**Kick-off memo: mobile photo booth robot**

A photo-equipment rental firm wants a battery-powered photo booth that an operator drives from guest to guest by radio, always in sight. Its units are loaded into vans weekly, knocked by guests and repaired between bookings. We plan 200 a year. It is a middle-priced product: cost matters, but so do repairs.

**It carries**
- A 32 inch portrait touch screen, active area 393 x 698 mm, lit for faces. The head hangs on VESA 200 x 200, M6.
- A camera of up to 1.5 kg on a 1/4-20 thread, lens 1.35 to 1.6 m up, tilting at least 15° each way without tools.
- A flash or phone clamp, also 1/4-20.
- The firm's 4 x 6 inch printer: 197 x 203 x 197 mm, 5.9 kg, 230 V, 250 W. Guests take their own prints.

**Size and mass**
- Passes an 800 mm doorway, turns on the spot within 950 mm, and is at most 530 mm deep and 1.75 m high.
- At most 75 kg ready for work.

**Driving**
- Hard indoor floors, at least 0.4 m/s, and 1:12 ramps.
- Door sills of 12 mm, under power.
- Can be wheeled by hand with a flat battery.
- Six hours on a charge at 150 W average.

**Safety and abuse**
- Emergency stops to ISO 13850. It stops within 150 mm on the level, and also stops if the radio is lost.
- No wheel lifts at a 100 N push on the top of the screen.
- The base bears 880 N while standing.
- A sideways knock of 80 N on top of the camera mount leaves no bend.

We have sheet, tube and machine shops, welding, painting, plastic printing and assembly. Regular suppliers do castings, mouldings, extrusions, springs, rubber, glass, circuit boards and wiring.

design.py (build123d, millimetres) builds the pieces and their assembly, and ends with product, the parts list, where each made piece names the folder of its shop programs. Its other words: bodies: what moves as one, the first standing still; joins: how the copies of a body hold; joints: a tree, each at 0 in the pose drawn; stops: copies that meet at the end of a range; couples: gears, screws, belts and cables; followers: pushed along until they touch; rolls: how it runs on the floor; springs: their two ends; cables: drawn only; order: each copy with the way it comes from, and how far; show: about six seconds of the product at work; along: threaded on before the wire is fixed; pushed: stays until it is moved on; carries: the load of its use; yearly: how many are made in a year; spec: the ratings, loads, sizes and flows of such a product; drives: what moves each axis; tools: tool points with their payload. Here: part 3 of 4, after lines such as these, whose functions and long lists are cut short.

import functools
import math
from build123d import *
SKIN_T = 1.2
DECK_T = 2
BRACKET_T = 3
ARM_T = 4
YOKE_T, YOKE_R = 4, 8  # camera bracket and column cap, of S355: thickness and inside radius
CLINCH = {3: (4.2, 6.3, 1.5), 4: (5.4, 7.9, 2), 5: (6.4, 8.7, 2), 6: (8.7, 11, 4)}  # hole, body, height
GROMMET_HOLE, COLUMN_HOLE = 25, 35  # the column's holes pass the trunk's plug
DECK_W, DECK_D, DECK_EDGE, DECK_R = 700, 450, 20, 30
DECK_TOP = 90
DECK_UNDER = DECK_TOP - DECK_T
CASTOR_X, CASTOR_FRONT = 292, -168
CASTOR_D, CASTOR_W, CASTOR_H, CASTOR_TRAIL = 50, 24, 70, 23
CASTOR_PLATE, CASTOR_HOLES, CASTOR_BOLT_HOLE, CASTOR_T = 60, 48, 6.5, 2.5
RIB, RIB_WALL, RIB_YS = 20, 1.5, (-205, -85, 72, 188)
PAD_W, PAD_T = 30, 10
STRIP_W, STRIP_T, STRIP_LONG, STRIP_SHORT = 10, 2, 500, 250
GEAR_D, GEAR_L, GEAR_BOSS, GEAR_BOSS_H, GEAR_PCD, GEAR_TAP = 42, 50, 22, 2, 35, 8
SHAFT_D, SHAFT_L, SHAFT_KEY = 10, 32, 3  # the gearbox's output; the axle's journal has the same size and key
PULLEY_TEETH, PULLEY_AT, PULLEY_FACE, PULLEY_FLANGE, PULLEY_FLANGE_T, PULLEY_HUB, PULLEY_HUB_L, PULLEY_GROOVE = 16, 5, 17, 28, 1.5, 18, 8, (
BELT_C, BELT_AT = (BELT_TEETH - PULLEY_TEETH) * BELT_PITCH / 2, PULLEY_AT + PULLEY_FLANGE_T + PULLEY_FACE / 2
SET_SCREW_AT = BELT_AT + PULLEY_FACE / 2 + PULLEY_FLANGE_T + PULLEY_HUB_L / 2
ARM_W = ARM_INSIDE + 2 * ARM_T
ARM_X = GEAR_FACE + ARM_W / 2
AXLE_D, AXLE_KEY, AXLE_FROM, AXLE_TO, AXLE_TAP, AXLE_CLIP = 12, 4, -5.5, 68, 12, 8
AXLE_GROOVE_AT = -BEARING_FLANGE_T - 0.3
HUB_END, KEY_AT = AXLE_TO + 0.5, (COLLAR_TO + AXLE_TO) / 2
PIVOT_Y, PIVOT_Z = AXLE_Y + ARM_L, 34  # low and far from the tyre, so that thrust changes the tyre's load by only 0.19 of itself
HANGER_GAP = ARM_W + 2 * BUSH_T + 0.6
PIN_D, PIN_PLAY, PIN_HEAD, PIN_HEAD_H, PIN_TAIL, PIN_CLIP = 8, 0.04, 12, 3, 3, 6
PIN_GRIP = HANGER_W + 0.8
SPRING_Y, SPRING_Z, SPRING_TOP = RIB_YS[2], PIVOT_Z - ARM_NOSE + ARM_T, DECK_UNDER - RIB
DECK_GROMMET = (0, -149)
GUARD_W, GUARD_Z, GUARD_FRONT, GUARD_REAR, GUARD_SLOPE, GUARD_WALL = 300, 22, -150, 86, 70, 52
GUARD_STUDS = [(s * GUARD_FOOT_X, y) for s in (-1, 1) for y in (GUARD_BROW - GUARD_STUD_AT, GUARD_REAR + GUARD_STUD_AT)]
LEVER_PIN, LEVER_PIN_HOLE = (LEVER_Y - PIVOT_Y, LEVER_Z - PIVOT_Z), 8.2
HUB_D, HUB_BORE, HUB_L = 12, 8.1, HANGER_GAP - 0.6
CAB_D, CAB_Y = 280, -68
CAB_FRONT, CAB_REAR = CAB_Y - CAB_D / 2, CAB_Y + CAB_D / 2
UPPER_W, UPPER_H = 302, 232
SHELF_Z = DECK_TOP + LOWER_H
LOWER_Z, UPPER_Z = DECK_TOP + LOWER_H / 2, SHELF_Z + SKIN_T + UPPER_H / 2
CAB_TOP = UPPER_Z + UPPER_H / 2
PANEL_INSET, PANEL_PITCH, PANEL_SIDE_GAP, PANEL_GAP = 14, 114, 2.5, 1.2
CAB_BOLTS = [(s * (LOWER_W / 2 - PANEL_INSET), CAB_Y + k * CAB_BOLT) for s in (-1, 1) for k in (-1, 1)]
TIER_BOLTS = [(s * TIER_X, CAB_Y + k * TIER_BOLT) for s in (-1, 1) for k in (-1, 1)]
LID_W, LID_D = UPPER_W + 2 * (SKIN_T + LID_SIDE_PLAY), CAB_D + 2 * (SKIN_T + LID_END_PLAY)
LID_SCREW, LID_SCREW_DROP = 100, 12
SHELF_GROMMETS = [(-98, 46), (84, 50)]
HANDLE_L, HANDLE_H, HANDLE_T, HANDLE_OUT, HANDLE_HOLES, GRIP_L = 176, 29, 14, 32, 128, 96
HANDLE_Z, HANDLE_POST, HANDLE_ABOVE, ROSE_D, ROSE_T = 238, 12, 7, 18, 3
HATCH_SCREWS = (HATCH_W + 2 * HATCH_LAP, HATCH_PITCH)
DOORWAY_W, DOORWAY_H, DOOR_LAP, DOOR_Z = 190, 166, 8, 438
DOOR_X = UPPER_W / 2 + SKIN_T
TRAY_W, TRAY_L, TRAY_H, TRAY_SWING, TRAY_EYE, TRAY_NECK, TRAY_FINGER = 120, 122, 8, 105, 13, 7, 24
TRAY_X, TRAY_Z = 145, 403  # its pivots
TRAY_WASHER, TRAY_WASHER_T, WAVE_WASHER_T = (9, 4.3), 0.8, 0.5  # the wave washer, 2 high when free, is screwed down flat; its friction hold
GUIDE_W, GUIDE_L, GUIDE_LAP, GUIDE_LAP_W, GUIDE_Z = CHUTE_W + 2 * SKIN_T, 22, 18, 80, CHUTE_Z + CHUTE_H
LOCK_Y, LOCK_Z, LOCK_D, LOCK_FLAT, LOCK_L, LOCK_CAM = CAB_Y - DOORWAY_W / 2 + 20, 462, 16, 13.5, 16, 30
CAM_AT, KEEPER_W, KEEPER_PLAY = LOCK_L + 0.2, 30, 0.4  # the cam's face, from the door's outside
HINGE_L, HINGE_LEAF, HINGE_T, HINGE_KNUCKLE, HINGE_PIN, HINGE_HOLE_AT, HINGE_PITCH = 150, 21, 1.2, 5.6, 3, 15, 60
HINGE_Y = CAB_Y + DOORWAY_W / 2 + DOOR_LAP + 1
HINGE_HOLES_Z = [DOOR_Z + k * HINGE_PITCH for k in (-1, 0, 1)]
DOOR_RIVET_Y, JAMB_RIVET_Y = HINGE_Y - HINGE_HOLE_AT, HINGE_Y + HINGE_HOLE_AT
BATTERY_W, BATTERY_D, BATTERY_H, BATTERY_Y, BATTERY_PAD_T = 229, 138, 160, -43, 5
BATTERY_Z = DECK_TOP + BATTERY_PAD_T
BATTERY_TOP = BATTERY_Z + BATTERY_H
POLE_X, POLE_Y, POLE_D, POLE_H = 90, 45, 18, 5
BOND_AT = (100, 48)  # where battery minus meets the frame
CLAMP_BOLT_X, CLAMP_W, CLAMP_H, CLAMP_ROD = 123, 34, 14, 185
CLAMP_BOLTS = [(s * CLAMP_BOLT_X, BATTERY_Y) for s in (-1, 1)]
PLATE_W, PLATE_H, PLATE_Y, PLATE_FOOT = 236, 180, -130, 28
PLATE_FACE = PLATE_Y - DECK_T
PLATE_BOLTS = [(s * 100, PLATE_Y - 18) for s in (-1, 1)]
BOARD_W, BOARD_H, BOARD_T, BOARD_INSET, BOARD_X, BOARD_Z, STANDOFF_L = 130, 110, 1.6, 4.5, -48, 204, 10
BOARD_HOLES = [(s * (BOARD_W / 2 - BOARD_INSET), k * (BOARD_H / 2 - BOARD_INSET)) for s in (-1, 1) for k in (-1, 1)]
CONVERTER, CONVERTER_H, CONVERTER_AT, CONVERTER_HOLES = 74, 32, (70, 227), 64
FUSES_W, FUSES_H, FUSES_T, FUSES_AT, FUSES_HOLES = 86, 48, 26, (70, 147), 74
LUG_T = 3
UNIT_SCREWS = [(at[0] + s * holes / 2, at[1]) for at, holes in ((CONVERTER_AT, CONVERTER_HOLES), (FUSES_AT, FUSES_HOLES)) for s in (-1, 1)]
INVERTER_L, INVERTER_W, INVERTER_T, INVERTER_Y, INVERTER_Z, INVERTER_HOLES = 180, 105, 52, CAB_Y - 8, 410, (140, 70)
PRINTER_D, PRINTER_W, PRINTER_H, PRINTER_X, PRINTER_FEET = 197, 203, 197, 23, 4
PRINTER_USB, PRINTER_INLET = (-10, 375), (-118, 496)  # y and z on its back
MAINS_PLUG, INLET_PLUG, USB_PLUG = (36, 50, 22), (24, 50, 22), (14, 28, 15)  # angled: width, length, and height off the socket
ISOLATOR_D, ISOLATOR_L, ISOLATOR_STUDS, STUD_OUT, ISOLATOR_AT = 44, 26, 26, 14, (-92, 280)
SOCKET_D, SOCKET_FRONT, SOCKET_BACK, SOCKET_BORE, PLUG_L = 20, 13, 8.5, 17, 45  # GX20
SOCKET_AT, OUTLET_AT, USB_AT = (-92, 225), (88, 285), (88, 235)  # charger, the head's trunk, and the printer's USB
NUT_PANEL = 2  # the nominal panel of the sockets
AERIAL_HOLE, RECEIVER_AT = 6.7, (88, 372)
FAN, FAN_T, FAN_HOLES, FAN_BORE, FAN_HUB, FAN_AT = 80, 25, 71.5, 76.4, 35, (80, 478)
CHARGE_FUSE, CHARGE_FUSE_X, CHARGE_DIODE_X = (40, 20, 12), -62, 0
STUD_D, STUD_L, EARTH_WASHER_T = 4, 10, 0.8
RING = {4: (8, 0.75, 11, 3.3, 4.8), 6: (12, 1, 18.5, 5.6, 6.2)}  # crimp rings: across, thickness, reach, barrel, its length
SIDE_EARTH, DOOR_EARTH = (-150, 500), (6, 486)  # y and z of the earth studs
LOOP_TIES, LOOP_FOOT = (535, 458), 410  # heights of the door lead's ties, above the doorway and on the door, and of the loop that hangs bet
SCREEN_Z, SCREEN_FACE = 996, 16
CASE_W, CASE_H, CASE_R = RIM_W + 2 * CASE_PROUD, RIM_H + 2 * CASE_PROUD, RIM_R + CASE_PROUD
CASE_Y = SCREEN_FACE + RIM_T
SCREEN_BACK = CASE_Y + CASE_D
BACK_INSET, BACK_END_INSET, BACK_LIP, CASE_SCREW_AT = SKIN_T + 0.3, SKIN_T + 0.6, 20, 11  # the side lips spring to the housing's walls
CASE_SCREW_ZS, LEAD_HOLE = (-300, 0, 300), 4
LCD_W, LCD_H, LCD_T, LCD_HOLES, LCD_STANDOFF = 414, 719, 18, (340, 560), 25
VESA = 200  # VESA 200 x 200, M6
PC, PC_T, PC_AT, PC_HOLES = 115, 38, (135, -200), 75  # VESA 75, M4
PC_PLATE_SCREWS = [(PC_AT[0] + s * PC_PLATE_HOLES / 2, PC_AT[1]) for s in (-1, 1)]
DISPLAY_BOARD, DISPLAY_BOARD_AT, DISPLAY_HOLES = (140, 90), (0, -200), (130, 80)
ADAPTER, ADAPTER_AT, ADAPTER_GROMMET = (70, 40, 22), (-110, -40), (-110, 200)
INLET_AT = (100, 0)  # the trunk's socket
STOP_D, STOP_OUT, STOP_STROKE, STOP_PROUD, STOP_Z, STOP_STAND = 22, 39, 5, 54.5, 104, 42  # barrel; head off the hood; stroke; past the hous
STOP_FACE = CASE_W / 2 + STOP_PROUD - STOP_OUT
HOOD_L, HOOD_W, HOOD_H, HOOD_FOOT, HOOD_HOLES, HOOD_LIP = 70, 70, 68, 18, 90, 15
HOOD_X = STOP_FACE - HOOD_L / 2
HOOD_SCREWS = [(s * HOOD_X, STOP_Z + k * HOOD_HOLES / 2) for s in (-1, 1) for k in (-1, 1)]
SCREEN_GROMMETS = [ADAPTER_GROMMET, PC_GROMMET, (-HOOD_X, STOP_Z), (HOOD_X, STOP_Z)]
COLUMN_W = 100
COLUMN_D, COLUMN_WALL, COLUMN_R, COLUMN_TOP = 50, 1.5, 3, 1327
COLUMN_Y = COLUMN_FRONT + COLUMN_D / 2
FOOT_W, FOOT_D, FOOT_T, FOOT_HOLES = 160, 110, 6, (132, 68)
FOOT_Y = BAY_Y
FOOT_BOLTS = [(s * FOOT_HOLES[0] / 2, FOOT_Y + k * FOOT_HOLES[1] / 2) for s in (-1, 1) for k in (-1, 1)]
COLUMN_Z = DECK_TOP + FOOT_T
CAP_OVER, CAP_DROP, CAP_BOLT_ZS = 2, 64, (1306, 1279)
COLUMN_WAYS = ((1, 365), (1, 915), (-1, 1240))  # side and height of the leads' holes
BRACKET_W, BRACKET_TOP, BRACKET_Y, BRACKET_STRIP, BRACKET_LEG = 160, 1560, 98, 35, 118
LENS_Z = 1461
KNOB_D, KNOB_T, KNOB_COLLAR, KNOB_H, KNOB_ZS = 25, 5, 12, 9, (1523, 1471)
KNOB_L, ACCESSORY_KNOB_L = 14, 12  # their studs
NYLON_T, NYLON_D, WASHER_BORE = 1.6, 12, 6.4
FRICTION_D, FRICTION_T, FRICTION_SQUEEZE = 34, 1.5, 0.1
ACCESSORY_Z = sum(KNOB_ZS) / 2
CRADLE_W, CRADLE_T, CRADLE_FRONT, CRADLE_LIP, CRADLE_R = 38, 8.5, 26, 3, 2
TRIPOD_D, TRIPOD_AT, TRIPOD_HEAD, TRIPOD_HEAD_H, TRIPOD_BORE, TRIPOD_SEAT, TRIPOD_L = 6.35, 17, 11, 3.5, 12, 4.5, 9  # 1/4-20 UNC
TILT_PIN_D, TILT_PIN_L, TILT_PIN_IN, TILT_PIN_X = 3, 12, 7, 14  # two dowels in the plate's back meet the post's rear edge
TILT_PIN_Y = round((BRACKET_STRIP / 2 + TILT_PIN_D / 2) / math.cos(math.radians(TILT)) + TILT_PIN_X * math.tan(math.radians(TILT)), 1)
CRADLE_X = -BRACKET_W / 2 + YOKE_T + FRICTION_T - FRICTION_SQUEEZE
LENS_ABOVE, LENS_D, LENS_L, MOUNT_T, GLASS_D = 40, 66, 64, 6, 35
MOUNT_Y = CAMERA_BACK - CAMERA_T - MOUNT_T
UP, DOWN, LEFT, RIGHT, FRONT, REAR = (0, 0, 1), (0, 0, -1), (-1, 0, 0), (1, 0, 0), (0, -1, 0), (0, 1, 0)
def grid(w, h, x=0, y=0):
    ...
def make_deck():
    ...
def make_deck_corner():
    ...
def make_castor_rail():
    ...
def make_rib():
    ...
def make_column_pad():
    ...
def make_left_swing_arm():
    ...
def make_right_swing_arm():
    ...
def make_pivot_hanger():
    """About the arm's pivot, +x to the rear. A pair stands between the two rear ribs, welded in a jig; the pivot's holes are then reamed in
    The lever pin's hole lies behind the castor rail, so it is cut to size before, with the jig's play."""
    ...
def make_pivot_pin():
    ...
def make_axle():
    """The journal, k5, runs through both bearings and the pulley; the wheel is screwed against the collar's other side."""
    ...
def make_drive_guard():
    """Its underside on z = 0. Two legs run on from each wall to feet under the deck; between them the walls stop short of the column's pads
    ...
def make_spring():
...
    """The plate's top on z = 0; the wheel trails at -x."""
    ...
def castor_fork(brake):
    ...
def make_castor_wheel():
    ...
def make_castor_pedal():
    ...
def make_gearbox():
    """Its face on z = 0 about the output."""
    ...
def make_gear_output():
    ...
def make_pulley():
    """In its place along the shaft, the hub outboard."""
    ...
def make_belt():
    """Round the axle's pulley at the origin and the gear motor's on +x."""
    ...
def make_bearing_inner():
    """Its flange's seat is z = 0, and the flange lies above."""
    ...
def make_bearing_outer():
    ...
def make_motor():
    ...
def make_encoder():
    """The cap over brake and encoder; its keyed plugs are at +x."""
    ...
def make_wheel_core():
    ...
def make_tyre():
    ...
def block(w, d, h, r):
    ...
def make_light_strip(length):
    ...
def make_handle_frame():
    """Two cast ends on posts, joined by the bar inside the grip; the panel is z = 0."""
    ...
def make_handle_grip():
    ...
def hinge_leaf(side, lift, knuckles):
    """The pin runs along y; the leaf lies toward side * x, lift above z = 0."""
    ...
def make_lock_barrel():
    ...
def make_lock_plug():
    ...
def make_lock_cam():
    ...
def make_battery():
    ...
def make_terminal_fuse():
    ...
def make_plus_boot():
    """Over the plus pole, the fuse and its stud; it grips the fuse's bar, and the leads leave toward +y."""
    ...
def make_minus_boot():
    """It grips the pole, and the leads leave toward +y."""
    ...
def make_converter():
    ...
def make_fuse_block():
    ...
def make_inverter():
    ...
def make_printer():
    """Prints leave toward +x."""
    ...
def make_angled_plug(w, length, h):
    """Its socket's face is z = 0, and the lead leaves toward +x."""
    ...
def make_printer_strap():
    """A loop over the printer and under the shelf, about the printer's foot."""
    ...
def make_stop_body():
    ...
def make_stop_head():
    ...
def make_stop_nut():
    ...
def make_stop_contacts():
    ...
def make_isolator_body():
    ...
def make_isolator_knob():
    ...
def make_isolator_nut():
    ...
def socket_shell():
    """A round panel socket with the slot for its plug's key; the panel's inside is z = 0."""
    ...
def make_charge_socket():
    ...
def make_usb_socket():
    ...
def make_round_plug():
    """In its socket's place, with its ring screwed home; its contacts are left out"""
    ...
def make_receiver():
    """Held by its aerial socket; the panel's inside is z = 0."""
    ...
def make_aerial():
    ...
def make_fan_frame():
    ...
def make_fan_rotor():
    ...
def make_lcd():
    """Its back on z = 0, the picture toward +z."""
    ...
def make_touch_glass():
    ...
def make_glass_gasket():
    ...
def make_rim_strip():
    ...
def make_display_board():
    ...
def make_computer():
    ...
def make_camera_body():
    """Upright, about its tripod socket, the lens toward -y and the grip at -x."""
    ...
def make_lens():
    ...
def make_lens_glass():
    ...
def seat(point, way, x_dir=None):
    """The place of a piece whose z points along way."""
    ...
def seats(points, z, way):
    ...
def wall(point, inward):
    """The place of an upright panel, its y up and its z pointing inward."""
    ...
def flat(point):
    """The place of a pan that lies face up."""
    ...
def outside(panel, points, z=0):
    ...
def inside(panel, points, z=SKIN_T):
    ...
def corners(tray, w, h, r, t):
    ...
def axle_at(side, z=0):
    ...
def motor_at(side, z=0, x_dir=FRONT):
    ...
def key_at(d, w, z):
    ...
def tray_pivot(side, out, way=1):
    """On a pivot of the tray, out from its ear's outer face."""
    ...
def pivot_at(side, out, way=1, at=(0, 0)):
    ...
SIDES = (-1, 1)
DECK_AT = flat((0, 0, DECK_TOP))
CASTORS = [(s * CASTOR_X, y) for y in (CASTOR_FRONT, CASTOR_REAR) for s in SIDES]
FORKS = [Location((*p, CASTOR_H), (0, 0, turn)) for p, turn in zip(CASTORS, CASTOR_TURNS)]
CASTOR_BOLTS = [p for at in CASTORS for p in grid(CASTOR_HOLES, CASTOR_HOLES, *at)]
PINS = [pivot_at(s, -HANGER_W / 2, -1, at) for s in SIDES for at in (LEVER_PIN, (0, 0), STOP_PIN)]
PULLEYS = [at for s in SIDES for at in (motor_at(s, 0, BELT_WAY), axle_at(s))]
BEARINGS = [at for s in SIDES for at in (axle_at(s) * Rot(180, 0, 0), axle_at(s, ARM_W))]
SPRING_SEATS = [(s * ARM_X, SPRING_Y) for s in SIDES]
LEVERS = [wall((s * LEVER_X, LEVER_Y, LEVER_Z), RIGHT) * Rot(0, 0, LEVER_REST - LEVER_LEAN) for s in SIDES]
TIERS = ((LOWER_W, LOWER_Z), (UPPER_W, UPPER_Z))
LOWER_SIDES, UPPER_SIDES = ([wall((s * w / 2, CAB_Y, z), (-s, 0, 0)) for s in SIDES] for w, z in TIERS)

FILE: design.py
LOWER_FRONT, UPPER_FRONT = (wall((0, CAB_FRONT, z), REAR) for _, z in TIERS)
LOWER_REAR, UPPER_REAR = (wall((0, CAB_REAR, z), FRONT) for _, z in TIERS)
PANEL_SCREWS = [((x, CAB_Y + k * CAB_D / 2, z), k) for w, mid in TIERS for k in SIDES for x, z in grid(w - 2 * PANEL_INSET, PANEL_PITCH, 0, mid)]
LID_SCREWS = [(s, CAB_Y + k * LID_SCREW, CAB_TOP - LID_SCREW_DROP) for s in SIDES for k in SIDES]
CASE_SCREWS = [(s, SCREEN_BACK - CASE_SCREW_AT, SCREEN_Z + z) for s in SIDES for z in CASE_SCREW_ZS]
PLATE_AT = wall((0, PLATE_Y, DECK_TOP), FRONT)
BOARD_AT = wall((BOARD_X, PLATE_Y - STANDOFF_L, BOARD_Z), FRONT)
HINGE_AT = wall((UPPER_W / 2, HINGE_Y, DOOR_Z), RIGHT)
LOCK_AT = seat((DOOR_X, LOCK_Y, LOCK_Z), RIGHT, FRONT)
HANDLE_AT = wall((0, CAB_FRONT, HANDLE_Z), FRONT)
PRINTER_AT = Location((PRINTER_X, CAB_Y, SHELF_Z + SKIN_T))
REAR_INSIDE = CAB_REAR - SKIN_T
PRINTER_BACK = PRINTER_X - PRINTER_D / 2
MAINS_PLUG_AT = seat((SKIN_T - UPPER_W / 2 + INVERTER_T / 2, INVERTER_Y - INVERTER_L / 2 - 3, INVERTER_Z), FRONT, UP)
INLET_PLUG_AT, USB_PLUG_AT = seat((PRINTER_BACK, *PRINTER_INLET), LEFT, FRONT), seat((PRINTER_BACK, *PRINTER_USB), LEFT, REAR)
ISOLATOR_PLACE = wall((ISOLATOR_AT[0], CAB_REAR, ISOLATOR_AT[1]), REAR)
SOCKET_PLACE, OUTLET_PLACE, USB_PLACE, RECEIVER_PLACE = (wall((x, REAR_INSIDE, z), REAR) for x, z in (SOCKET_AT, OUTLET_AT, USB_AT, RECEIVER_AT))
INLET_PLACE = wall((INLET_AT[0], SCREEN_BACK - SKIN_T, SCREEN_Z + INLET_AT[1]), REAR)
HOODS = [seat((s * HOOD_X, SCREEN_BACK + HOOD_H, SCREEN_Z + STOP_Z), FRONT, (s, 0, 0)) for s in SIDES]
STOP_PLACES = [wall((s * STOP_FACE, SCREEN_BACK + STOP_STAND, SCREEN_Z + STOP_Z), (s, 0, 0)) for s in SIDES]
BOND_RING = Location((*BOND_AT, DECK_TOP), (0, 0, 180))
FAN_PLACE = wall((FAN_AT[0], REAR_INSIDE, FAN_AT[1]), FRONT)
CASE_AT, BACK_AT = wall((0, CASE_Y, SCREEN_Z), REAR), wall((0, SCREEN_BACK, SCREEN_Z), FRONT)
CRADLE_AT = seat((CRADLE_X, BRACKET_Y, LENS_Z), RIGHT, DOWN)
CAMERA_AT = CRADLE_AT * Location((0, TRIPOD_AT, CRADLE_T))
LENS_AT = CAMERA_AT * seat((0, MOUNT_Y, LENS_ABOVE), FRONT)
KNOB_SEATS = [seat((s * BRACKET_W / 2, BRACKET_Y, z), (s, 0, 0)) for s, z in ((-1, LENS_Z), *[(1, z) for z in KNOB_ZS])]
EARTHS = [seat((-UPPER_W / 2, *SIDE_EARTH), RIGHT, DOWN), seat((DOOR_X, *DOOR_EARTH), LEFT, DOWN)]
RING_T, RING_Z = RING[STUD_D][1], SKIN_T + EARTH_WASHER_T
EARTH_RINGS = [EARTHS[0] * Location((0, 0, RING_Z)), EARTHS[0] * Location((0, 0, RING_Z + RING_T), (0, 0, 180)), EARTHS[1] * Location((0, 0, RING_Z))]
POST_TIE = (BRACKET_Y + 4, 1345)
TIE_MOUNTS = [seat((2, PLATE_FACE, 125), FRONT), seat((48, REAR_INSIDE, 300), FRONT), BACK_AT * Location((50, -32, SKIN_T)), seat((-BRACKET_W / 2, *POST_TIE), LEFT, REAR),
              seat((0, RIB_YS[1], DECK_UNDER - RIB), DOWN), *[seat((x - SKIN_T, DOOR_EARTH[0], z), LEFT, REAR) for x, z in zip((UPPER_W / 2, DOOR_X), LOOP_TIES)]]
POLES = [(s * POLE_X, BATTERY_Y + POLE_Y) for s in SIDES]

if __name__ == "__main__":
    deck_corner, screen_corner, rail, rib, pad = make_deck_corner(), make_screen_corner(), make_castor_rail(), make_rib(), make_column_pad()
    castor_plate, brake_fork, plain_fork, castor_wheel, pedal = make_castor_plate(), castor_fork(True), castor_fork(False), make_castor_wheel(), make_castor_pedal()
    hanger, pin, spring, post, lever, hub, hood = make_pivot_hanger(), make_pivot_pin(), make_spring(), make_spring_post(), make_lift_lever(), make_lever_hub(), make_stop_hood()
    lower_side, cover, standoff, skin_grommet = make_lower_side(), make_service_cover(), ring(CLINCH[3][0], 3, STANDOFF_L), make_grommet(GROMMET_HOLE, SKIN_T)
    axle, pulley, belt, inner_ring, outer_ring = make_axle(), make_pulley(), make_belt(), make_bearing_inner(), make_bearing_outer()
    socket_nut = Location((0, 0, SKIN_T - NUT_PANEL)) * hexagon(23, SOCKET_D, 2, NUT_PANEL)
    button, cap, clinch = make_button_screw, make_cap_screw, make_clinch_nut
    assembly = Compound(children=[
        DECK_AT * make_deck(),  # Deck-1
        *[at * deck_corner for at in corners(DECK_AT, DECK_W, DECK_D, DECK_R, DECK_T)],  # Deck corner
        *[Location((s * CASTOR_X, 0, CASTOR_H), (0, 0, 90)) * rail for s in SIDES],  # Castor rail
        *[Location((0, y, DECK_UNDER - RIB / 2)) * rib for y in RIB_YS],  # Rib
        *[Location((s * FOOT_HOLES[0] / 2, FOOT_Y, DECK_UNDER - PAD_T / 2)) * pad for s in SIDES],  # Column pad
        *[at * clinch(6) for at in seats(CASTOR_BOLTS, CASTOR_H + BRACKET_T, UP)],  # Rail nut
        *[at * clinch(6) for at in seats(CAB_BOLTS + [BOND_AT], DECK_UNDER, DOWN)],  # Deck nut
        *[at * clinch(6) for at in seats(CLAMP_BOLTS, DECK_UNDER, DOWN)],  # Clamp nut
        *[at * clinch(5) for at in seats(PLATE_BOLTS, DECK_UNDER, DOWN)],  # Plate nut
        Location((*DECK_GROMMET, DECK_TOP)) * make_grommet(GROMMET_HOLE, DECK_T),  # Deck grommet-1
        *[Location((*p, CASTOR_H)) * castor_plate for p in CASTORS[:2]],  # Front castor plate
        *[at * brake_fork for at in FORKS[:2]],  # Front castor fork
        *[at * castor_wheel for at in FORKS[:2]],  # Front castor wheel
        *[at * pedal for at in FORKS[:2]],  # Front castor pedal
        *[Location((*p, CASTOR_H)) * castor_plate for p in CASTORS[2:]],  # Rear castor plate
        *[at * plain_fork for at in FORKS[2:]],  # Rear castor fork
        *[at * castor_wheel for at in FORKS[2:]],  # Rear castor wheel
        *[at * button(6, 10) for at in seats(CASTOR_BOLTS, CASTOR_H - CASTOR_T, DOWN)],  # Castor screw
        *[seat((0, y, DECK_UNDER - RIB), DOWN) * make_light_strip(STRIP_LONG) for y in (RIB_YS[0], RIB_YS[-1])],  # Long underglow
        *[seat((s * CASTOR_X, 0, CASTOR_H), DOWN, REAR) * make_light_strip(STRIP_SHORT) for s in SIDES],  # Short underglow

        *[wall((s * ARM_X + k * (HANGER_GAP + ARM_T) / 2 - ARM_T / 2, PIVOT_Y, PIVOT_Z), RIGHT) * hanger for s in SIDES for k in SIDES],  # Pivot hanger
        *[at * post for at in seats(SPRING_SEATS, SPRING_TOP, DOWN)],  # Spring post
        *[at * spring for at in seats(SPRING_SEATS, SPRING_Z, UP)],  # Spring
        Location((-ARM_X, PIVOT_Y, PIVOT_Z)) * make_left_swing_arm(),  # Left swing arm-1
        Location((ARM_X, PIVOT_Y, PIVOT_Z)) * make_right_swing_arm(),  # Right swing arm-1
        *[pivot_at(s, k * ARM_W / 2, k) * make_bush() for s in SIDES for k in SIDES],  # Pivot bush
        *[at * pin for at in PINS],  # Pivot pin
        *[at * Location((0, 0, -PIN_GRIP - 0.75)) * make_e_clip(PIN_CLIP) for at in PINS],  # E-clip
        *[at * lever for at in LEVERS],  # Lift lever
        *[pivot_at(s, -HUB_L / 2, 1, LEVER_PIN) * hub for s in SIDES],  # Lever hub
        motor_at(-1) * make_gearbox(),  # Left gearbox-1
        motor_at(1) * make_gearbox(),  # Right gearbox-1

        *[at * make_gear_output() for at in PULLEYS[::2]],  # Gear output
        *[motor_at(s) * make_motor() for s in SIDES],  # Motor
        *[motor_at(s) * make_encoder() for s in SIDES],  # Encoder
        *[motor_at(s, ARM_T) * at * button(4, 10) for s in SIDES for at in PolarLocations(GEAR_PCD / 2, 4, 45)],  # Gearbox screw
        *[at * key_at(SHAFT_D, SHAFT_KEY, BELT_AT) * make_key(SHAFT_KEY) for at in PULLEYS],  # Pulley key
        *[at * pulley for at in PULLEYS],  # Pulley
        *[at * seat((-SHAFT_D / 2 - 4, 0, SET_SCREW_AT), LEFT) * make_set_screw() for at in PULLEYS],  # Pulley screw
        *[axle_at(s) * belt for s in SIDES],  # Belt
        *[at * outer_ring for at in BEARINGS],  # Bearing outer ring
        *[at * inner_ring for at in BEARINGS],  # Bearing inner ring
        *[axle_at(s) * axle for s in SIDES],  # Axle
        *[axle_at(s, AXLE_GROOVE_AT - 1.05) * make_e_clip(AXLE_CLIP) for s in SIDES],  # Axle clip
        *[axle_at(s) * key_at(AXLE_D, AXLE_KEY, KEY_AT) * make_key(AXLE_KEY) for s in SIDES],  # Key
        *[axle_at(s) * make_wheel_core() for s in SIDES],  # Wheel core
        *[axle_at(s) * make_tyre() for s in SIDES],  # Tyre
        *[axle_at(s, HUB_END) * ring(15, 5.3, 1) for s in SIDES],  # Wheel washer
        *[axle_at(s, HUB_END + 1) * button(5, 10) for s in SIDES],  # Wheel screw
        *[at * make_stud(5, 12) for at in seats(GUARD_STUDS, DECK_TOP, DOWN)],  # Guard stud
        Location((0, 0, GUARD_Z)) * make_drive_guard(),  # Drive guard-1
        *[at * make_lock_nut(5) for at in seats(GUARD_STUDS, DECK_UNDER - DECK_T, DOWN)],  # Guard nut

        Location((0, BATTERY_Y, DECK_TOP)) * make_battery_pad(),  # Battery pad-1
        Location((0, BATTERY_Y, BATTERY_Z)) * make_battery(),  # Battery-1
        Location((0, BATTERY_Y, BATTERY_TOP)) * make_battery_clamp(),  # Battery clamp-1
        *[at * make_rod(6, CLAMP_ROD) for at in seats(CLAMP_BOLTS, BATTERY_TOP + DECK_T + 9, UP)],  # Clamp rod
        *[at * hexagon(10, 6, 5.2) for at in seats(CLAMP_BOLTS, DECK_TOP, UP)],  # Jam nut
        *[at * make_lock_nut(6) for at in seats(CLAMP_BOLTS, BATTERY_TOP + DECK_T, UP)],  # Rod nut
        Location((CHARGE_FUSE_X, BATTERY_Y, BATTERY_TOP + DECK_T)) * block(*CHARGE_FUSE, 3),  # Charge fuse-1
        Location((CHARGE_DIODE_X, BATTERY_Y, BATTERY_TOP + DECK_T)) * block(*CHARGE_FUSE, 1),  # Charge diode-1
        Location((*POLES[0], BATTERY_TOP + POLE_H)) * make_terminal_fuse(),  # Main fuse-1
        *[seat((*p, BATTERY_TOP + POLE_H + lug), UP) * make_terminal_bolt() for p, lug in zip(POLES, (2, 0))],  # Terminal screw
        Location((*POLES[0], BATTERY_TOP)) * make_plus_boot(),  # Plus boot-1
        Location((*POLES[1], BATTERY_TOP)) * make_minus_boot(),  # Minus boot-1
        BOND_RING * make_ring_terminal(6),  # Bond terminal-1
        BOND_RING * Location((0, 0, RING[6][1])) * button(6, 8),  # Bond screw-1
        PLATE_AT * make_electronics_plate(),  # Electronics plate-1
        *[at * button(5, 8) for at in seats(PLATE_BOLTS, DECK_TOP + DECK_T, UP)],  # Plate screw
        *[at * standoff for at in inside(BOARD_AT, BOARD_HOLES, -STANDOFF_L)],  # Board standoff
        BOARD_AT * make_control_board(),  # Control board-1
        *[at * button(3, 6) for at in inside(BOARD_AT, BOARD_HOLES, BOARD_T)],  # Board screw
        *[seat((x, PLATE_Y, z), REAR) * clinch(4) for x, z in UNIT_SCREWS],  # Unit nut
        wall((CONVERTER_AT[0], PLATE_FACE, CONVERTER_AT[1]), FRONT) * make_converter(),  # Converter-1
        wall((FUSES_AT[0], PLATE_FACE, FUSES_AT[1]), FRONT) * make_fuse_block(),  # Fuse block-1
        *[seat((x, PLATE_FACE - LUG_T, z), FRONT) * button(4, 8) for x, z in UNIT_SCREWS],  # Unit screw

        *[at * lower_side for at in LOWER_SIDES],  # Lower side
        *[at * button(6, 8) for at in seats(CAB_BOLTS, DECK_TOP + SKIN_T, UP)],  # Cabinet screw
        *[at * cover for side in LOWER_SIDES for at in outside(side, [(0, 0)])],  # Service cover
        *[at * button(4, 6) for side in LOWER_SIDES for at in outside(side, grid(*HATCH_SCREWS), -SKIN_T)],  # Cover screw
        *[at * clinch(4) for side in LOWER_SIDES for at in inside(side, grid(*HATCH_SCREWS))],  # Cover nut
        *[at * clinch(5) for at in seats(TIER_BOLTS, SHELF_Z - SKIN_T, DOWN)],  # Tier nut
        flat((0, CAB_Y, SHELF_Z + SKIN_T)) * make_shelf(),  # Shelf-1
        *[at * skin_grommet for at in seats(SHELF_GROMMETS, SHELF_Z + SKIN_T, UP)],  # Shelf grommet
        UPPER_SIDES[0] * make_upper_left_side(),  # Upper left side-1
        UPPER_SIDES[1] * make_upper_right_side(),  # Upper right side-1
        *[at * button(5, 8) for at in seats(TIER_BOLTS, SHELF_Z + 2 * SKIN_T, UP)],  # Tier screw
        LOWER_FRONT * make_lower_front(),  # Lower front-1
        UPPER_FRONT * make_upper_front(),  # Upper front-1
        LOWER_REAR * make_lower_rear(),  # Lower rear-1
        UPPER_REAR * make_upper_rear(),  # Upper rear-1
        *[seat(p, (0, k, 0)) * button(5, 6) for p, k in PANEL_SCREWS],  # Panel screw
        *[seat((x, y - 2 * k * SKIN_T, z), (0, -k, 0)) * clinch(5) for (x, y, z), k in PANEL_SCREWS],  # Panel nut
        flat((0, CAB_Y, CAB_TOP + SKIN_T)) * make_lid(),  # Lid-1
        *[seat((s * LID_W / 2, y, z), (s, 0, 0)) * button(4, 6) for s, y, z in LID_SCREWS],  # Lid screw
        *[seat((s * (UPPER_W / 2 - SKIN_T), y, z), (-s, 0, 0)) * clinch(4) for s, y, z in LID_SCREWS],  # Lid nut
        HANDLE_AT * make_handle_frame(),  # Handle frame-1
        HANDLE_AT * make_handle_grip(),  # Handle grip-1
        wall((0, CAB_FRONT + SKIN_T, HANDLE_Z), REAR) * make_handle_stiffener(),  # Handle stiffener-1
        *[seat((s * HANDLE_HOLES / 2, CAB_FRONT + SKIN_T + DECK_T, HANDLE_Z), REAR) * button(5, 12) for s in SIDES],  # Handle screw
        wall((DOOR_X, CAB_Y, DOOR_Z), LEFT) * make_door(),  # Door-1
        wall((DOOR_X - SKIN_T, CAB_Y, GUIDE_Z), LEFT) * make_print_guide(),  # Print guide-1
        wall((DOOR_X + TRAY_H, CAB_Y, TRAY_Z), LEFT) * make_print_tray(),  # Print tray-1
        *[tray_pivot(s, -SKIN_T, -1) * clinch(4) for s in SIDES],  # Tray nut
        *[tray_pivot(s, 0) * ring(*TRAY_WASHER, TRAY_WASHER_T) for s in SIDES],  # Tray washer
        *[tray_pivot(s, TRAY_WASHER_T + SKIN_T) * ring(*TRAY_WASHER, WAVE_WASHER_T) for s in SIDES],  # Wave washer
        *[tray_pivot(s, TRAY_WASHER_T + SKIN_T + WAVE_WASHER_T) * button(4, 6) for s in SIDES],  # Tray screw
        HINGE_AT * hinge_leaf(1, 0, (-2, 0, 2)),  # Hinge fixed leaf-1
        HINGE_AT * hinge_leaf(-1, SKIN_T, (-1, 1)),  # Hinge moving leaf-1
        *[seat((x + HINGE_T, y, z), RIGHT) * make_rivet(HINGE_T + SKIN_T) for x, y in ((UPPER_W / 2, JAMB_RIVET_Y), (DOOR_X, DOOR_RIVET_Y)) for z in HINGE_HOLES_Z],  # Hinge rivet
        LOCK_AT * make_lock_barrel(),  # Lock barrel-1
        LOCK_AT * make_lock_plug(),  # Lock plug-1
        LOCK_AT * hexagon(19, LOCK_D, 2.5, -SKIN_T - 2.5),  # Lock nut-1
        LOCK_AT * make_lock_cam(),  # Lock cam-1
        outside(LOCK_AT, [(0, 0)], -CAM_AT - 2)[0] * button(4, 6),  # Cam screw-1
        wall((SKIN_T - UPPER_W / 2, INVERTER_Y, INVERTER_Z), RIGHT) * make_inverter(),  # Inverter-1
        *[at * button(4, 8) for at in outside(UPPER_SIDES[0], grid(*INVERTER_HOLES, INVERTER_Y - CAB_Y, INVERTER_Z - UPPER_Z))],  # Inverter screw
        *[at * make_stud(STUD_D, STUD_L) for at in EARTHS],  # Earth stud
        *[at * Location((0, 0, SKIN_T)) * ring(9, 4.3, EARTH_WASHER_T) for at in EARTHS],  # Earth washer
        *[at * make_ring_terminal(STUD_D) for at in EARTH_RINGS],  # Earth terminal
        *[at * Location((0, 0, RING_T)) * make_lock_nut(4) for at in EARTH_RINGS[1:]],  # Earth nut
        PRINTER_AT * make_printer(),  # Printer-1
        PRINTER_AT * make_printer_strap(),  # Printer strap-1
        MAINS_PLUG_AT * make_angled_plug(*MAINS_PLUG),  # Mains plug-1
        INLET_PLUG_AT * make_angled_plug(*INLET_PLUG),  # Printer plug-1
        USB_PLUG_AT * make_angled_plug(*USB_PLUG),  # Printer USB plug-1
        ISOLATOR_PLACE * make_isolator_body(),  # Isolator body-1
        ISOLATOR_PLACE * make_isolator_knob(),  # Isolator knob-1
        ISOLATOR_PLACE * make_isolator_nut(),  # Isolator nut-1
        SOCKET_PLACE * make_charge_socket(),  # Charge socket-1
        SOCKET_PLACE * socket_nut,  # Charge socket nut-1
        OUTLET_PLACE * socket_shell(),  # Trunk outlet-1
        OUTLET_PLACE * make_round_plug(),  # Trunk plug-1
        USB_PLACE * make_usb_socket(),  # USB socket-1
        *[at * socket_nut for at in (OUTLET_PLACE, USB_PLACE, INLET_PLACE)],  # Socket nut
        RECEIVER_PLACE * make_receiver(),  # Receiver-1
        RECEIVER_PLACE * hexagon(8, 6.35, 2, SKIN_T),  # Receiver nut-1
        RECEIVER_PLACE * Location((0, 0, 4)) * make_aerial(),  # Aerial-1
        FAN_PLACE * make_fan_frame(),  # Fan frame-1
        FAN_PLACE * make_fan_rotor(),  # Fan rotor-1
        *[at * button(4, 30) for at in inside(FAN_PLACE, grid(FAN_HOLES, FAN_HOLES), FAN_T)],  # Fan screw
        *[at * clinch(4) for at in outside(FAN_PLACE, grid(FAN_HOLES, FAN_HOLES), -SKIN_T)],  # Fan nut
        *[at * make_tie_mount() for at in TIE_MOUNTS],  # Tie mount

        Location((0, FOOT_Y, DECK_TOP)) * make_column_foot(),  # Column foot-1
        Location((0, COLUMN_Y, COLUMN_Z)) * make_column(),  # Column-1
        flat((0, COLUMN_Y, COLUMN_TOP + YOKE_T)) * make_column_cap(),  # Column cap-1
        wall((0, SCREEN_BACK, SCREEN_Z), REAR) * make_screen_plate(),  # Screen plate-1
        *[at * cap(8, 20) for at in seats(FOOT_BOLTS, COLUMN_Z, UP)],  # Foot screw
        *[seat((s * COLUMN_W / 2, COLUMN_Y, z), (s, 0, 0)) * make_grommet(COLUMN_HOLE, COLUMN_WALL) for s, z in COLUMN_WAYS],  # Column grommet

        CASE_AT * make_screen_housing(),  # Screen housing-1
        *[at * screen_corner for at in corners(CASE_AT, CASE_W, CASE_H, CASE_R, SKIN_T)],  # Screen corner
        CASE_AT * Location((0, 0, SKIN_T)) * make_touch_glass(),  # Touch glass-1
        wall((0, CASE_Y, SCREEN_Z), FRONT) * make_rim_strip(),  # Rim light-1
        wall((0, SCREEN_FACE, SCREEN_Z), REAR) * make_rim_diffuser(),  # Rim diffuser-1
        BACK_AT * make_screen_back(),  # Screen back-1
        *[seat((s * CASE_W / 2, y, z), (s, 0, 0)) * button(4, 6) for s, y, z in CASE_SCREWS],  # Housing screw
        *[seat((s * (CASE_W / 2 - BACK_INSET - SKIN_T), y, z), (-s, 0, 0)) * clinch(4) for s, y, z in CASE_SCREWS],  # Housing nut
        BACK_AT * Location((0, 0, SKIN_T + LCD_STANDOFF)) * make_lcd(),  # Display panel-1
        BACK_AT * Location((0, 0, SKIN_T + LCD_STANDOFF + LCD_T)) * make_glass_gasket(),  # Glass gasket-1
        *[at * make_lcd_standoff() for at in outside(BACK_AT, grid(*LCD_HOLES), SKIN_T + LCD_STANDOFF)],  # Panel standoff
        *[at * button(4, 8) for at in outside(BACK_AT, grid(*LCD_HOLES))],  # Standoff screw
        *[at * standoff for at in inside(BACK_AT, grid(*DISPLAY_HOLES, *DISPLAY_BOARD_AT), 0)],  # Display standoff
        BACK_AT * Location((*DISPLAY_BOARD_AT, STANDOFF_L)) * make_display_board(),  # Display board-1
        *[at * button(3, 6) for at in inside(BACK_AT, grid(*DISPLAY_HOLES, *DISPLAY_BOARD_AT), STANDOFF_L + BOARD_T)],  # Display screw
        BACK_AT * Location((*ADAPTER_AT, SKIN_T)) * block(*ADAPTER, 4),  # Camera adapter-1
        outside(BACK_AT, [PC_AT])[0] * make_computer_plate(),  # Computer plate-1
        outside(BACK_AT, [PC_AT], -DECK_T)[0] * make_computer(),  # Computer-1
        *[at * button(4, 8) for at in inside(BACK_AT, grid(PC_HOLES, PC_HOLES, *PC_AT), 0)],  # Computer screw
        *[at * button(4, 6) for at in outside(BACK_AT, PC_PLATE_SCREWS, -DECK_T)],  # Computer plate screw
        *[at * clinch(4) for at in inside(BACK_AT, PC_PLATE_SCREWS)],  # Computer plate nut
        *[at * skin_grommet for at in outside(BACK_AT, SCREEN_GROMMETS)],  # Screen grommet
        INLET_PLACE * socket_shell(),  # Trunk inlet-1
        INLET_PLACE * make_round_plug(),  # Trunk coupler-1
        *[at * hood for at in HOODS],  # Stop hood
        *[at * button(4, 6) for at in outside(BACK_AT, HOOD_SCREWS, -DECK_T)],  # Hood screw
        *[at * clinch(4) for at in inside(BACK_AT, HOOD_SCREWS)],  # Hood nut
        *[at * make_stop_body() for at in STOP_PLACES],  # Stop button body
        *[at * make_stop_head() for at in STOP_PLACES],  # Stop button head
        *[at * make_stop_nut() for at in STOP_PLACES],  # Stop button nut
        *[at * make_stop_contacts() for at in STOP_PLACES],  # Stop button contacts
        *[at * clinch(6) for at in inside(BACK_AT, grid(VESA, VESA))],  # Screen nut
        *[at * button(6, 10) for at in outside(BACK_AT, grid(VESA, VESA), -BRACKET_T)],  # Screen screw

        flat((0, BRACKET_Y, BRACKET_TOP - YOKE_T)) * make_camera_post(),  # Camera post-1
        flat((0, BRACKET_Y, BRACKET_TOP)) * make_camera_bar(),  # Camera bar-1
        *[seat((2 * YOKE_T - BRACKET_W / 2, BRACKET_Y, z), RIGHT) * clinch(6) for z in CAP_BOLT_ZS],  # Cap nut
        *[seat((-BRACKET_W / 2, BRACKET_Y, z), LEFT) * button(6, 12) for z in CAP_BOLT_ZS],  # Bracket screw
        KNOB_SEATS[0] * Location((0, 0, NYLON_T)) * make_knob(KNOB_L),  # Knob-1
        *[at * Location((0, 0, NYLON_T)) * make_knob(ACCESSORY_KNOB_L) for at in KNOB_SEATS[1:]],  # Accessory knob
        *[at * ring(NYLON_D, WASHER_BORE, NYLON_T) for at in KNOB_SEATS],  # Knob washer
        seat((BRACKET_W / 2 - YOKE_T, BRACKET_Y, ACCESSORY_Z), LEFT) * make_accessory_plate(),  # Accessory plate-1
        CRADLE_AT * Location((0, 0, -FRICTION_T)) * make_friction_washer(),  # Friction washer-1
        CRADLE_AT * make_camera_plate(),  # Camera plate-1
        *[CRADLE_AT * Location((s * TILT_PIN_X, TILT_PIN_Y, TILT_PIN_IN - TILT_PIN_L)) * make_dowel() for s in SIDES],  # Tilt pin
        outside(CAMERA_AT, [(0, 0)], -TRIPOD_SEAT)[0] * make_tripod_screw(),  # Tripod screw-1
        CAMERA_AT * make_camera_body(),  # Camera body-1
        LENS_AT * make_lens(),  # Lens-1
        LENS_AT * make_lens_glass(),  # Lens glass-1
    ])


# ---------------------------------------------------------------- product

def made(name, material, finish, **more):
    return {name: {"folder": name.lower().replace(" ", "_"), "material": material, "finish": finish, **more}}


def bought(name, sold_as, material, finish, grams, **more):
    return {name: {"bought": sold_as, "material": material, "finish": finish, "grams": grams, **more}}


def standard(size, *names, **more):
    return {name: {"bought": size, **more} for name in names}


def thread(d, pitch, start, end, at=(0, 0), male=False):
    return {"male": male, "d": d, "pitch": pitch, "from": [*at, start], "to": [*at, end]}


def c(name, *numbers):
    return [f"{name}-{k}" for k in numbers]


def every(name, count):
    return c(name, *range(1, count + 1))


def joined(copies, to, how):
    return [[copy, to, how] for copy in copies]


def put(copies, way, travel=30):
    return {"put": copies if isinstance(copies, list) else [copies], "from": way, "travel": travel}


def group(name, *steps):
    return {"group": name, "steps": list(steps)}


def first(*copies):
    return {"put": list(copies)}


def point(place, p=(0, 0, 0)):
    return [round(v, 2) for v in (place * Location(p)).position]


SATIN, BLACK, GLOSS = "#34363b paint", "#1b1a19 paint", "#121212 gloss paint"
BRAKE_CASTOR = "heavy swivel castor with brake, 50 x 24 polyurethane, ball bearing, plate 60 x 60, 120 kg"
PLAIN_CASTOR = "heavy swivel castor, top plate 60 x 60, 50 x 24 polyurethane, ball bearing, 120 kg"
GEAR_MOTOR = "planetary gear motor 42 mm, 24 V 40 W, gearbox 25:1, 120 rpm, 2.7 N m, keyed shaft 10 in two ball bearings for 300 N radial, spring brake 0.06 N m, Hall encoder"
DRIVE_WHEEL = "drive wheel 70 x 30, polyurethane on aluminium, keyed bore 12"
AXLE_BEARING = "flanged ball bearing F6900-2RS, 10 x 22 x 6"
HANDLE = "case handle 176, holes 128, rubber grip"
HINGE = "cranked surface hinge 150 x 42 x 1.2"
LOCK = "quarter-turn cabinet lock, barrel M16 x 16, screwed-on cam 30"
STOP = "emergency stop button 22 mm, 40 mm head, twist release, 2 NC"
ISOLATOR = "battery isolator switch 44 mm, 48 V 100 A, M6 studs 26 apart"
SOCKET = "keyed circular panel socket 20 mm, 3 pins, 10 A"
RECEIVER = "radio receiver 2.4 GHz 5 V, SMA socket and aerial"
AXIAL_FAN = "axial fan 80 x 80 x 25, 12 V, 64 m3/h"
CAMERA = "DSLR camera with 18-55 lens, 7.4 V"
SOCKET_THREAD, PLUG_THREAD = [thread(SOCKET_D, 1, 0, SOCKET_FRONT, male=True)], [thread(SOCKET_D, 1, 4.5, SOCKET_FRONT)]
NUT_THREAD = [thread(SOCKET_D, 1, NUT_PANEL, NUT_PANEL + 2)]
GEAR_THREADS = [thread(4, 0.7, 0, -GEAR_TAP, (at.position.X, at.position.Y)) for at in PolarLocations(GEAR_PCD / 2, 4, 45)]

PIECES = {
    **made("Deck", "steel DC01", SATIN),
    **made("Deck corner", "steel DC01", SATIN),
    **made("Castor rail", "mild steel S235", SATIN),
    **made("Rib", "mild steel S235", SATIN),
    **made("Column pad", "mild steel S235", SATIN),
    **made("Left swing arm", "mild steel S235", "zinc steel"),
    **made("Right swing arm", "mild steel S235", "zinc steel"),
    **made("Pivot hanger", "mild steel S235", SATIN),
    **made("Pivot pin", "stainless steel 303", "stainless steel"),
    **made("Axle", "steel C45", "blackened steel"),
    **made("Drive guard", "steel DC01", BLACK),
    **made("Spring", "spring steel", "blackened steel"),
    **made("Spring post", "mild steel S235", SATIN),
    **made("Lift lever", "mild steel S235", "zinc steel"),
    **made("Lever hub", "mild steel S235", "zinc steel"),
    **made("Battery pad", "rubber EPDM", "black rubber"),
    **made("Battery clamp", "galvanised steel DX51D", "zinc steel"),
    **made("Electronics plate", "galvanised steel DX51D", "zinc steel"),
    **made("Control board", "FR4", "green"),
    **made("Lower side", "steel DC01", BLACK),
    **made("Service cover", "steel DC01", BLACK),
    **made("Upper left side", "steel DC01", BLACK),
    **made("Upper right side", "steel DC01", BLACK),
    **made("Lower front", "steel DC01", BLACK),
    **made("Handle stiffener", "galvanised steel DX51D", "zinc steel"),
    **made("Upper front", "steel DC01", BLACK),
    **made("Lower rear", "steel DC01", BLACK),
    **made("Upper rear", "steel DC01", BLACK),
    **made("Shelf", "steel DC01", BLACK),
    **made("Door", "steel DC01", BLACK),
    **made("Print guide", "steel DC01", BLACK),
    **made("Print tray", "steel DC01", BLACK),
    **made("Lid", "steel DC01", GLOSS),
    **made("Column", "mild steel S235", BLACK),
    **made("Column foot", "mild steel S235", BLACK),
    **made("Column cap", "structural steel S355", BLACK),
    **made("Screen plate", "mild steel S235", BLACK),
    **made("Screen housing", "steel DC01", GLOSS),
    **made("Screen corner", "steel DC01", GLOSS),
    **made("Screen back", "steel DC01", BLACK),
    **made("Computer plate", "steel DC01", BLACK),
    **made("Stop hood", "steel DC01", "yellow paint"),
    **made("Rim diffuser", "acrylic", "white plastic"),
    **made("Camera post", "structural steel S355", BLACK),
    **made("Camera bar", "structural steel S355", BLACK),
    **made("Accessory plate", "mild steel S235", BLACK),
    **made("Friction washer", "rubber NBR", "black rubber"),
    **made("Camera plate", "aluminium 6061-T6", "aluminium"),

    **bought("Front castor plate", BRAKE_CASTOR, "zinc steel", "zinc steel", 100),
    **bought("Front castor fork", BRAKE_CASTOR, "zinc steel", "zinc steel", 135),
    **bought("Front castor wheel", BRAKE_CASTOR, "polyurethane", "#8c8783 plastic", 60),
    **bought("Front castor pedal", BRAKE_CASTOR, "zinc steel", "zinc steel", 26),
    **bought("Rear castor plate", PLAIN_CASTOR, "zinc steel", "zinc steel", 100),
    **bought("Rear castor fork", PLAIN_CASTOR, "zinc steel", "zinc steel", 105),
    **bought("Rear castor wheel", PLAIN_CASTOR, "polyurethane", "#8c8783 plastic", 60),
    **bought("Long underglow", "addressable LED strip 12 V 4 W, 500 x 10, self-adhesive", "silicone", "white plastic", 14),
    **bought("Short underglow", "addressable LED strip 12 V 2 W, 250 x 10, self-adhesive", "silicone", "white plastic", 7),
    **bought("Left gearbox", GEAR_MOTOR, "steel and zinc", "steel", 350, threads=GEAR_THREADS),
    **bought("Right gearbox", GEAR_MOTOR, "steel and zinc", "steel", 350, threads=GEAR_THREADS),
    **bought("Gear output", GEAR_MOTOR, "steel C45", "steel", 31),
    **bought("Motor", GEAR_MOTOR, "zinc steel", "black paint", 420),
    **bought("Encoder", GEAR_MOTOR, "steel and ABS", "dark grey plastic", 120),
    **bought("Pulley", "timing pulley HTD 5M, 16 teeth, 15 mm belt, bore 10, keyway", "aluminium 6061", "aluminium", 22,
             threads=[{"male": False, "d": 4, "pitch": 0.7, "from": [-SHAFT_D / 2, 0, SET_SCREW_AT], "to": [-PULLEY_HUB / 2, 0, SET_SCREW_AT]}]),
    **bought("Belt", "timing belt round-tooth 5 mm, 15 wide, endless, 180 long, 36 teeth", "rubber", "black rubber", 9.2, flexible=True),
    **bought("Bearing outer ring", AXLE_BEARING, "bearing steel 100Cr6", "steel", 8),
    **bought("Bearing inner ring", AXLE_BEARING, "bearing steel 100Cr6", "steel", 3.3),
    **bought("Wheel core", DRIVE_WHEEL, "aluminium", "aluminium", 100),
    **bought("Tyre", DRIVE_WHEEL, "polyurethane", "dark grey rubber", 48),
    **bought("Pivot bush", "flanged sintered bush 8 x 12 x 8, flange 16 x 2", "sintered bronze", "bronze", 4.5),
    **bought("Key", "parallel key DIN6885 A 4 x 4 x 20, steel C45", "steel C45", "steel", 2.4),

    **bought("Pulley key", "parallel key DIN6885 A 3 x 3 x 16, steel C45", "steel C45", "steel", 1.1),
    **bought("Wheel washer", "large or penny washer ISO7093 M5, 15 x 1, zinc steel", "zinc steel", "zinc steel", 1.2),
    **bought("Battery", "LiFePO4 battery 25.6 V 40 Ah with BMS protection and thermistor", "ABS", "#24406b plastic", 8400, threads=[thread(6, 1, BATTERY_H + POLE_H, BATTERY_H + POLE_H - 12, (s * POLE_X, POLE_Y)) for s in SIDES]),
    **bought("Main fuse", "battery terminal fuse 58 V 60 A", "copper", "red plastic", 45),
    **bought("Charge fuse", "in-line blade fuse 32 V 7.5 A in its holder", "PA6", "black plastic", 14),
    **bought("Charge diode", "ideal diode module 60 V 15 A, potted", "aluminium", "aluminium", 20),
    **bought("Plus boot", "insulating boot for a battery terminal fuse", "rubber", "red rubber", 11),
    **bought("Minus boot", "insulating boot for a battery pole 18", "rubber", "black rubber", 10),
    **bought("Bond terminal", "crimp ring terminal M6 without sleeve, 4-6 mm2", "copper, tinned", "tin", 1.87),
    **bought("Converter", "DC converter 24 V to 12 V 20 A, potted", "aluminium", "aluminium", 290),
    **bought("Fuse block", "blade fuse block 32 V, 6 ways with minus bus", "PA6", "black plastic", 110),
    **bought("Inverter", "sine inverter 24 V to 230 V 600 W with fan, overload trip, 30 mA RCD and earth terminal", "aluminium", "#3a6ea5 paint", 1100, threads=[thread(4, 0.7, 0, 8, p) for p in grid(*INVERTER_HOLES)]),
    **bought("Earth terminal", "crimp ring terminal M4 without sleeve, 0.5-1.5 mm2", "copper, tinned", "tin", 0.56),
    **bought("Tie mount", "cable tie mount 19 x 19, self-adhesive", "PA6", "black plastic", 1.2),
    **bought("Printer", "dye-sublimation photo printer 4 x 6 inch, 230 V 250 W", "ABS", "#4a4c50 plastic", 5900),
    **bought("Mains plug", "angled mains plug 230 V of a 1 m cord", "PVC", "black plastic", 40),
    **bought("Printer plug", "angled IEC C13 connector of a 1 m cord", "PVC", "black plastic", 28),
    **bought("Printer USB plug", "angled USB B plug of a 0.5 m lead", "PVC", "black plastic", 8),
    **bought("Printer strap", "webbing strap 25 with cam buckle", "fabric", "black fabric", 45, flexible=True),
    **bought("Handle frame", HANDLE, "zinc", "#e4e2e0 paint", 190, threads=[thread(5, 0.8, 0, 12, (s * HANDLE_HOLES / 2, 0)) for s in SIDES]),
    **bought("Handle grip", HANDLE, "PVC", "black plastic", 30),
    **bought("Hinge fixed leaf", HINGE, "steel", "black paint", 42),
    **bought("Hinge moving leaf", HINGE, "steel", "black paint", 34),
    **bought("Lock barrel", LOCK, "zinc die-cast", "chrome", 11.6, threads=[thread(LOCK_D, 1, 0, -LOCK_L, male=True)]),
    **bought("Lock plug", LOCK, "zinc die-cast", "zinc steel", 9.5, threads=[thread(4, 0.7, -LOCK_L - 2.1, 5.5 - LOCK_L)]),
    **bought("Lock cam", LOCK, "zinc steel", "zinc steel", 6),
    **bought("Lock nut", LOCK, "zinc steel", "zinc steel", 2.2, threads=[thread(LOCK_D, 1, -SKIN_T, -SKIN_T - 2.5)]),
    **bought("Stop button body", STOP, "PA6", "yellow plastic", 14, threads=[thread(STOP_D, 1.5, -13, -0.5, male=True)]),
    **bought("Stop button head", STOP, "PA6", "red plastic", 14),
    **bought("Stop button nut", STOP, "PA6", "grey plastic", 4, threads=[thread(STOP_D, 1.5, -DECK_T, -DECK_T - 6)]),
    **bought("Stop button contacts", STOP, "PA6", "grey plastic", 28),
    **bought("Isolator body", ISOLATOR, "PA6", "black plastic", 110, threads=[thread(ISOLATOR_D, 1.5, -ISOLATOR_L, -0.5, male=True)]),
    **bought("Isolator knob", ISOLATOR, "PA6", "red plastic", 8),
    **bought("Isolator nut", ISOLATOR, "PA6", "black plastic", 5, threads=[thread(ISOLATOR_D, 1.5, -SKIN_T, -SKIN_T - 6)]),
    **bought("Charge socket", SOCKET, "zinc", "nickel", 20, threads=SOCKET_THREAD),
    **bought("Charge socket nut", SOCKET, "brass", "nickel", 2.4, threads=NUT_THREAD),
    **bought("Trunk outlet", "keyed circular panel socket 20 mm, 15 female contacts, 5 A", "zinc", "nickel", 22, threads=SOCKET_THREAD),
    **bought("Trunk inlet", "keyed circular panel socket 20 mm, 15 pins, 5 A", "zinc", "nickel", 21, threads=SOCKET_THREAD),
    **bought("Trunk plug", "keyed circular cable plug 20 mm with screw ring, 15 pins, 5 A", "zinc", "nickel", 41, threads=PLUG_THREAD),
    **bought("Trunk coupler", "keyed circular cable plug 20 mm with screw ring, 15 female contacts, 5 A", "zinc", "nickel", 42, threads=PLUG_THREAD),
    **bought("USB socket", "USB A panel socket 20 mm with a 0.5 m lead", "zinc", "nickel", 24, threads=SOCKET_THREAD),
    **bought("Socket nut", "panel nut M20 x 1, 23 across flats", "brass", "nickel", 2.4, threads=NUT_THREAD),
    **bought("Receiver", RECEIVER, "ABS", "black plastic", 18, threads=[thread(6.35, 0.7, 0, 11, male=True)]),
    **bought("Receiver nut", RECEIVER, "brass", "brass", 0.5, threads=[thread(6.35, 0.7, SKIN_T, SKIN_T + 2)]),
    **bought("Aerial", RECEIVER, "ABS", "black plastic", 7, threads=[thread(6.35, 0.7, 0, 7)]),
    **bought("Fan frame", AXIAL_FAN, "PBT-GF30", "black plastic", 44),
    **bought("Fan rotor", AXIAL_FAN, "PBT-GF30", "dark grey plastic", 30),
    **bought("Deck grommet", "rubber grommet for a 25 mm hole, 2 mm panel", "rubber", "black rubber", 3, flexible=True),
    **bought("Shelf grommet", "rubber grommet for a 25 mm hole, 1.2 mm panel", "rubber", "black rubber", 3, flexible=True),
    **bought("Screen grommet", "rubber grommet for a 25 mm hole, 1.2 mm panel", "rubber", "black rubber", 3, flexible=True),
    **bought("Column grommet", "rubber grommet for a 35 mm hole, 1.5 mm panel", "rubber", "black rubber", 4, flexible=True),
    **bought("Display panel", "LCD panel 32 inch with LED backlight, 45 W", "steel and glass", "#cfc8b4 plastic", 4300, threads=[thread(4, 0.7, 0, 10, p) for p in grid(*LCD_HOLES)]),
    **bought("Touch glass", "capacitive touch glass 32 inch, 4.3 thick, USB", "glass", "clear", 3300),
    **bought("Glass gasket", "soft foam tape 8 x 8, self-adhesive", "foam", "black rubber", 5),
    **bought("Rim light", "addressable side-bend LED strip 12 V 24 W, 2400 x 5, self-adhesive", "silicone", "white plastic", 35),
    **bought("Display board", "LCD controller board 12 V, HDMI, with backlight and touch drivers", "FR4", "green", 110),
    **bought("Panel standoff", "male-female hexagon standoff M4 x 25 + 8, 7 across flats, brass", "brass", "brass", 9, threads=[thread(4, 0.7, 0, -8, male=True), thread(4, 0.7, LCD_STANDOFF, LCD_STANDOFF - 8)]),
    **bought("Camera adapter", "camera power adapter 12 V to 7.4 V 2 A", "ABS", "black plastic", 60),
    **bought("Computer", "mini computer 12 V 36 W with fan, VESA 75", "aluminium", "dark grey paint", 550, threads=[thread(4, 0.7, 0, 8, p) for p in grid(PC_HOLES, PC_HOLES)]),
    **bought("Knob", "thumb knob 25, M6 x 14 steel stud", "PA6", "black plastic", 8, threads=[thread(6, 1, 0, -KNOB_L, male=True)]),
    **bought("Accessory knob", "thumb knob 25, M6 x 12 steel stud", "PA6", "black plastic", 7.5, threads=[thread(6, 1, 0, -ACCESSORY_KNOB_L, male=True)]),
    **bought("Tripod screw", "camera screw 1/4-20 UNC x 9", "stainless steel", "stainless steel", 4, threads=[thread(TRIPOD_D, 1.27, 0, -TRIPOD_L, male=True)]),
    **bought("Camera body", CAMERA, "PC", "#17171a plastic", 450, threads=[thread(TRIPOD_D, 1.27, 0, 6)]),
    **bought("Lens", CAMERA, "PC", "#1e1f22 plastic", 190),
    **bought("Lens glass", CAMERA, "glass", "#2b3640 gloss paint", 25),
    **standard("ISO2338 3x12", "Tilt pin"),
    **standard("DIN6799 6", "E-clip"),
    **standard("DIN6799 8", "Axle clip"),
    **standard("ISO4026 M4x4", "Pulley screw"),
    **standard("CLINCH M4", "Unit nut", "Lid nut", "Housing nut", "Cover nut", "Fan nut", "Computer plate nut", "Hood nut", "Tray nut"),
    **standard("CLINCH M5", "Plate nut", "Tier nut", "Panel nut"),
    **standard("CLINCH M6", "Rail nut", "Deck nut", "Clamp nut", "Screen nut", "Cap nut"),
    **standard("STANDOFF M3x10", "Board standoff", "Display standoff"),
    **standard("ISO7380 M3x6", "Board screw", "Display screw"),
    **standard("ISO7380 M4x6", "Lid screw", "Housing screw", "Cam screw", "Cover screw", "Computer plate screw", "Hood screw", "Tray screw", finish="blackened steel"),
    **standard("ISO7380 M4x8", "Unit screw", "Inverter screw", "Standoff screw", "Computer screw"),
    **standard("ISO7380 M4x10", "Gearbox screw"),
    **standard("ISO7380 M4x30", "Fan screw"),
    **standard("ISO7380 M5x6", "Panel screw", finish="stainless steel"),
    **standard("ISO7380 M5x8", "Plate screw", "Tier screw", finish="stainless steel"),
    **standard("ISO7380 M5x10", "Wheel screw"),
    **standard("ISO7380 M5x12", "Handle screw"),
    **standard("ISO7380 M6x8", "Cabinet screw", "Bond screw"),
    **standard("ISO7380 M6x10", "Castor screw", "Screen screw"),
    **standard("ISO4017 M6x10", "Terminal screw", finish="stainless steel"),
    **standard("ISO7380 M6x12", "Bracket screw"),
    **standard("ROD M6x185", "Clamp rod"),
    **standard("ISO4762 M8x20", "Foot screw"),
    **standard("STUD M4x10", "Earth stud"),
    **standard("STUD M5x12", "Guard stud"),
    **standard("ISO7089 M4", "Earth washer"),
    **standard("DIN137 M4", "Wave washer"),
    **standard("ISO10511 M4", "Earth nut"),
    **standard("ISO7040 M5", "Guard nut"),
    **standard("ISO4032 M6", "Jam nut"),
    **standard("ISO7040 M6", "Rod nut"),
    **standard("NYLON M4", "Tray washer", finish="black plastic"),
    **standard("NYLON M6", "Knob washer", finish="black plastic"),
    **standard("RIVET 3x2.4", "Hinge rivet"),
}

HANDS = (("left", 1, -1), ("right", 2, 1))  # name, copy number, side
CASTOR_NAMES = [(f"{end.lower()} {hand}", end, k) for end in ("Front", "Rear") for hand, k, _ in HANDS]


def gear_motor(hand, k):
    return [f"{hand.title()} gearbox-1", f"Motor-{k}", f"Encoder-{k}"]


def pair(name, k, count=2):
    """The k-th set of count copies."""
    return c(name, *range(count * (k - 1) + 1, count * k + 1))


def keyed_pulley(n):
    return [f"Pulley-{n}", f"Pulley key-{n}", f"Pulley screw-{n}"]
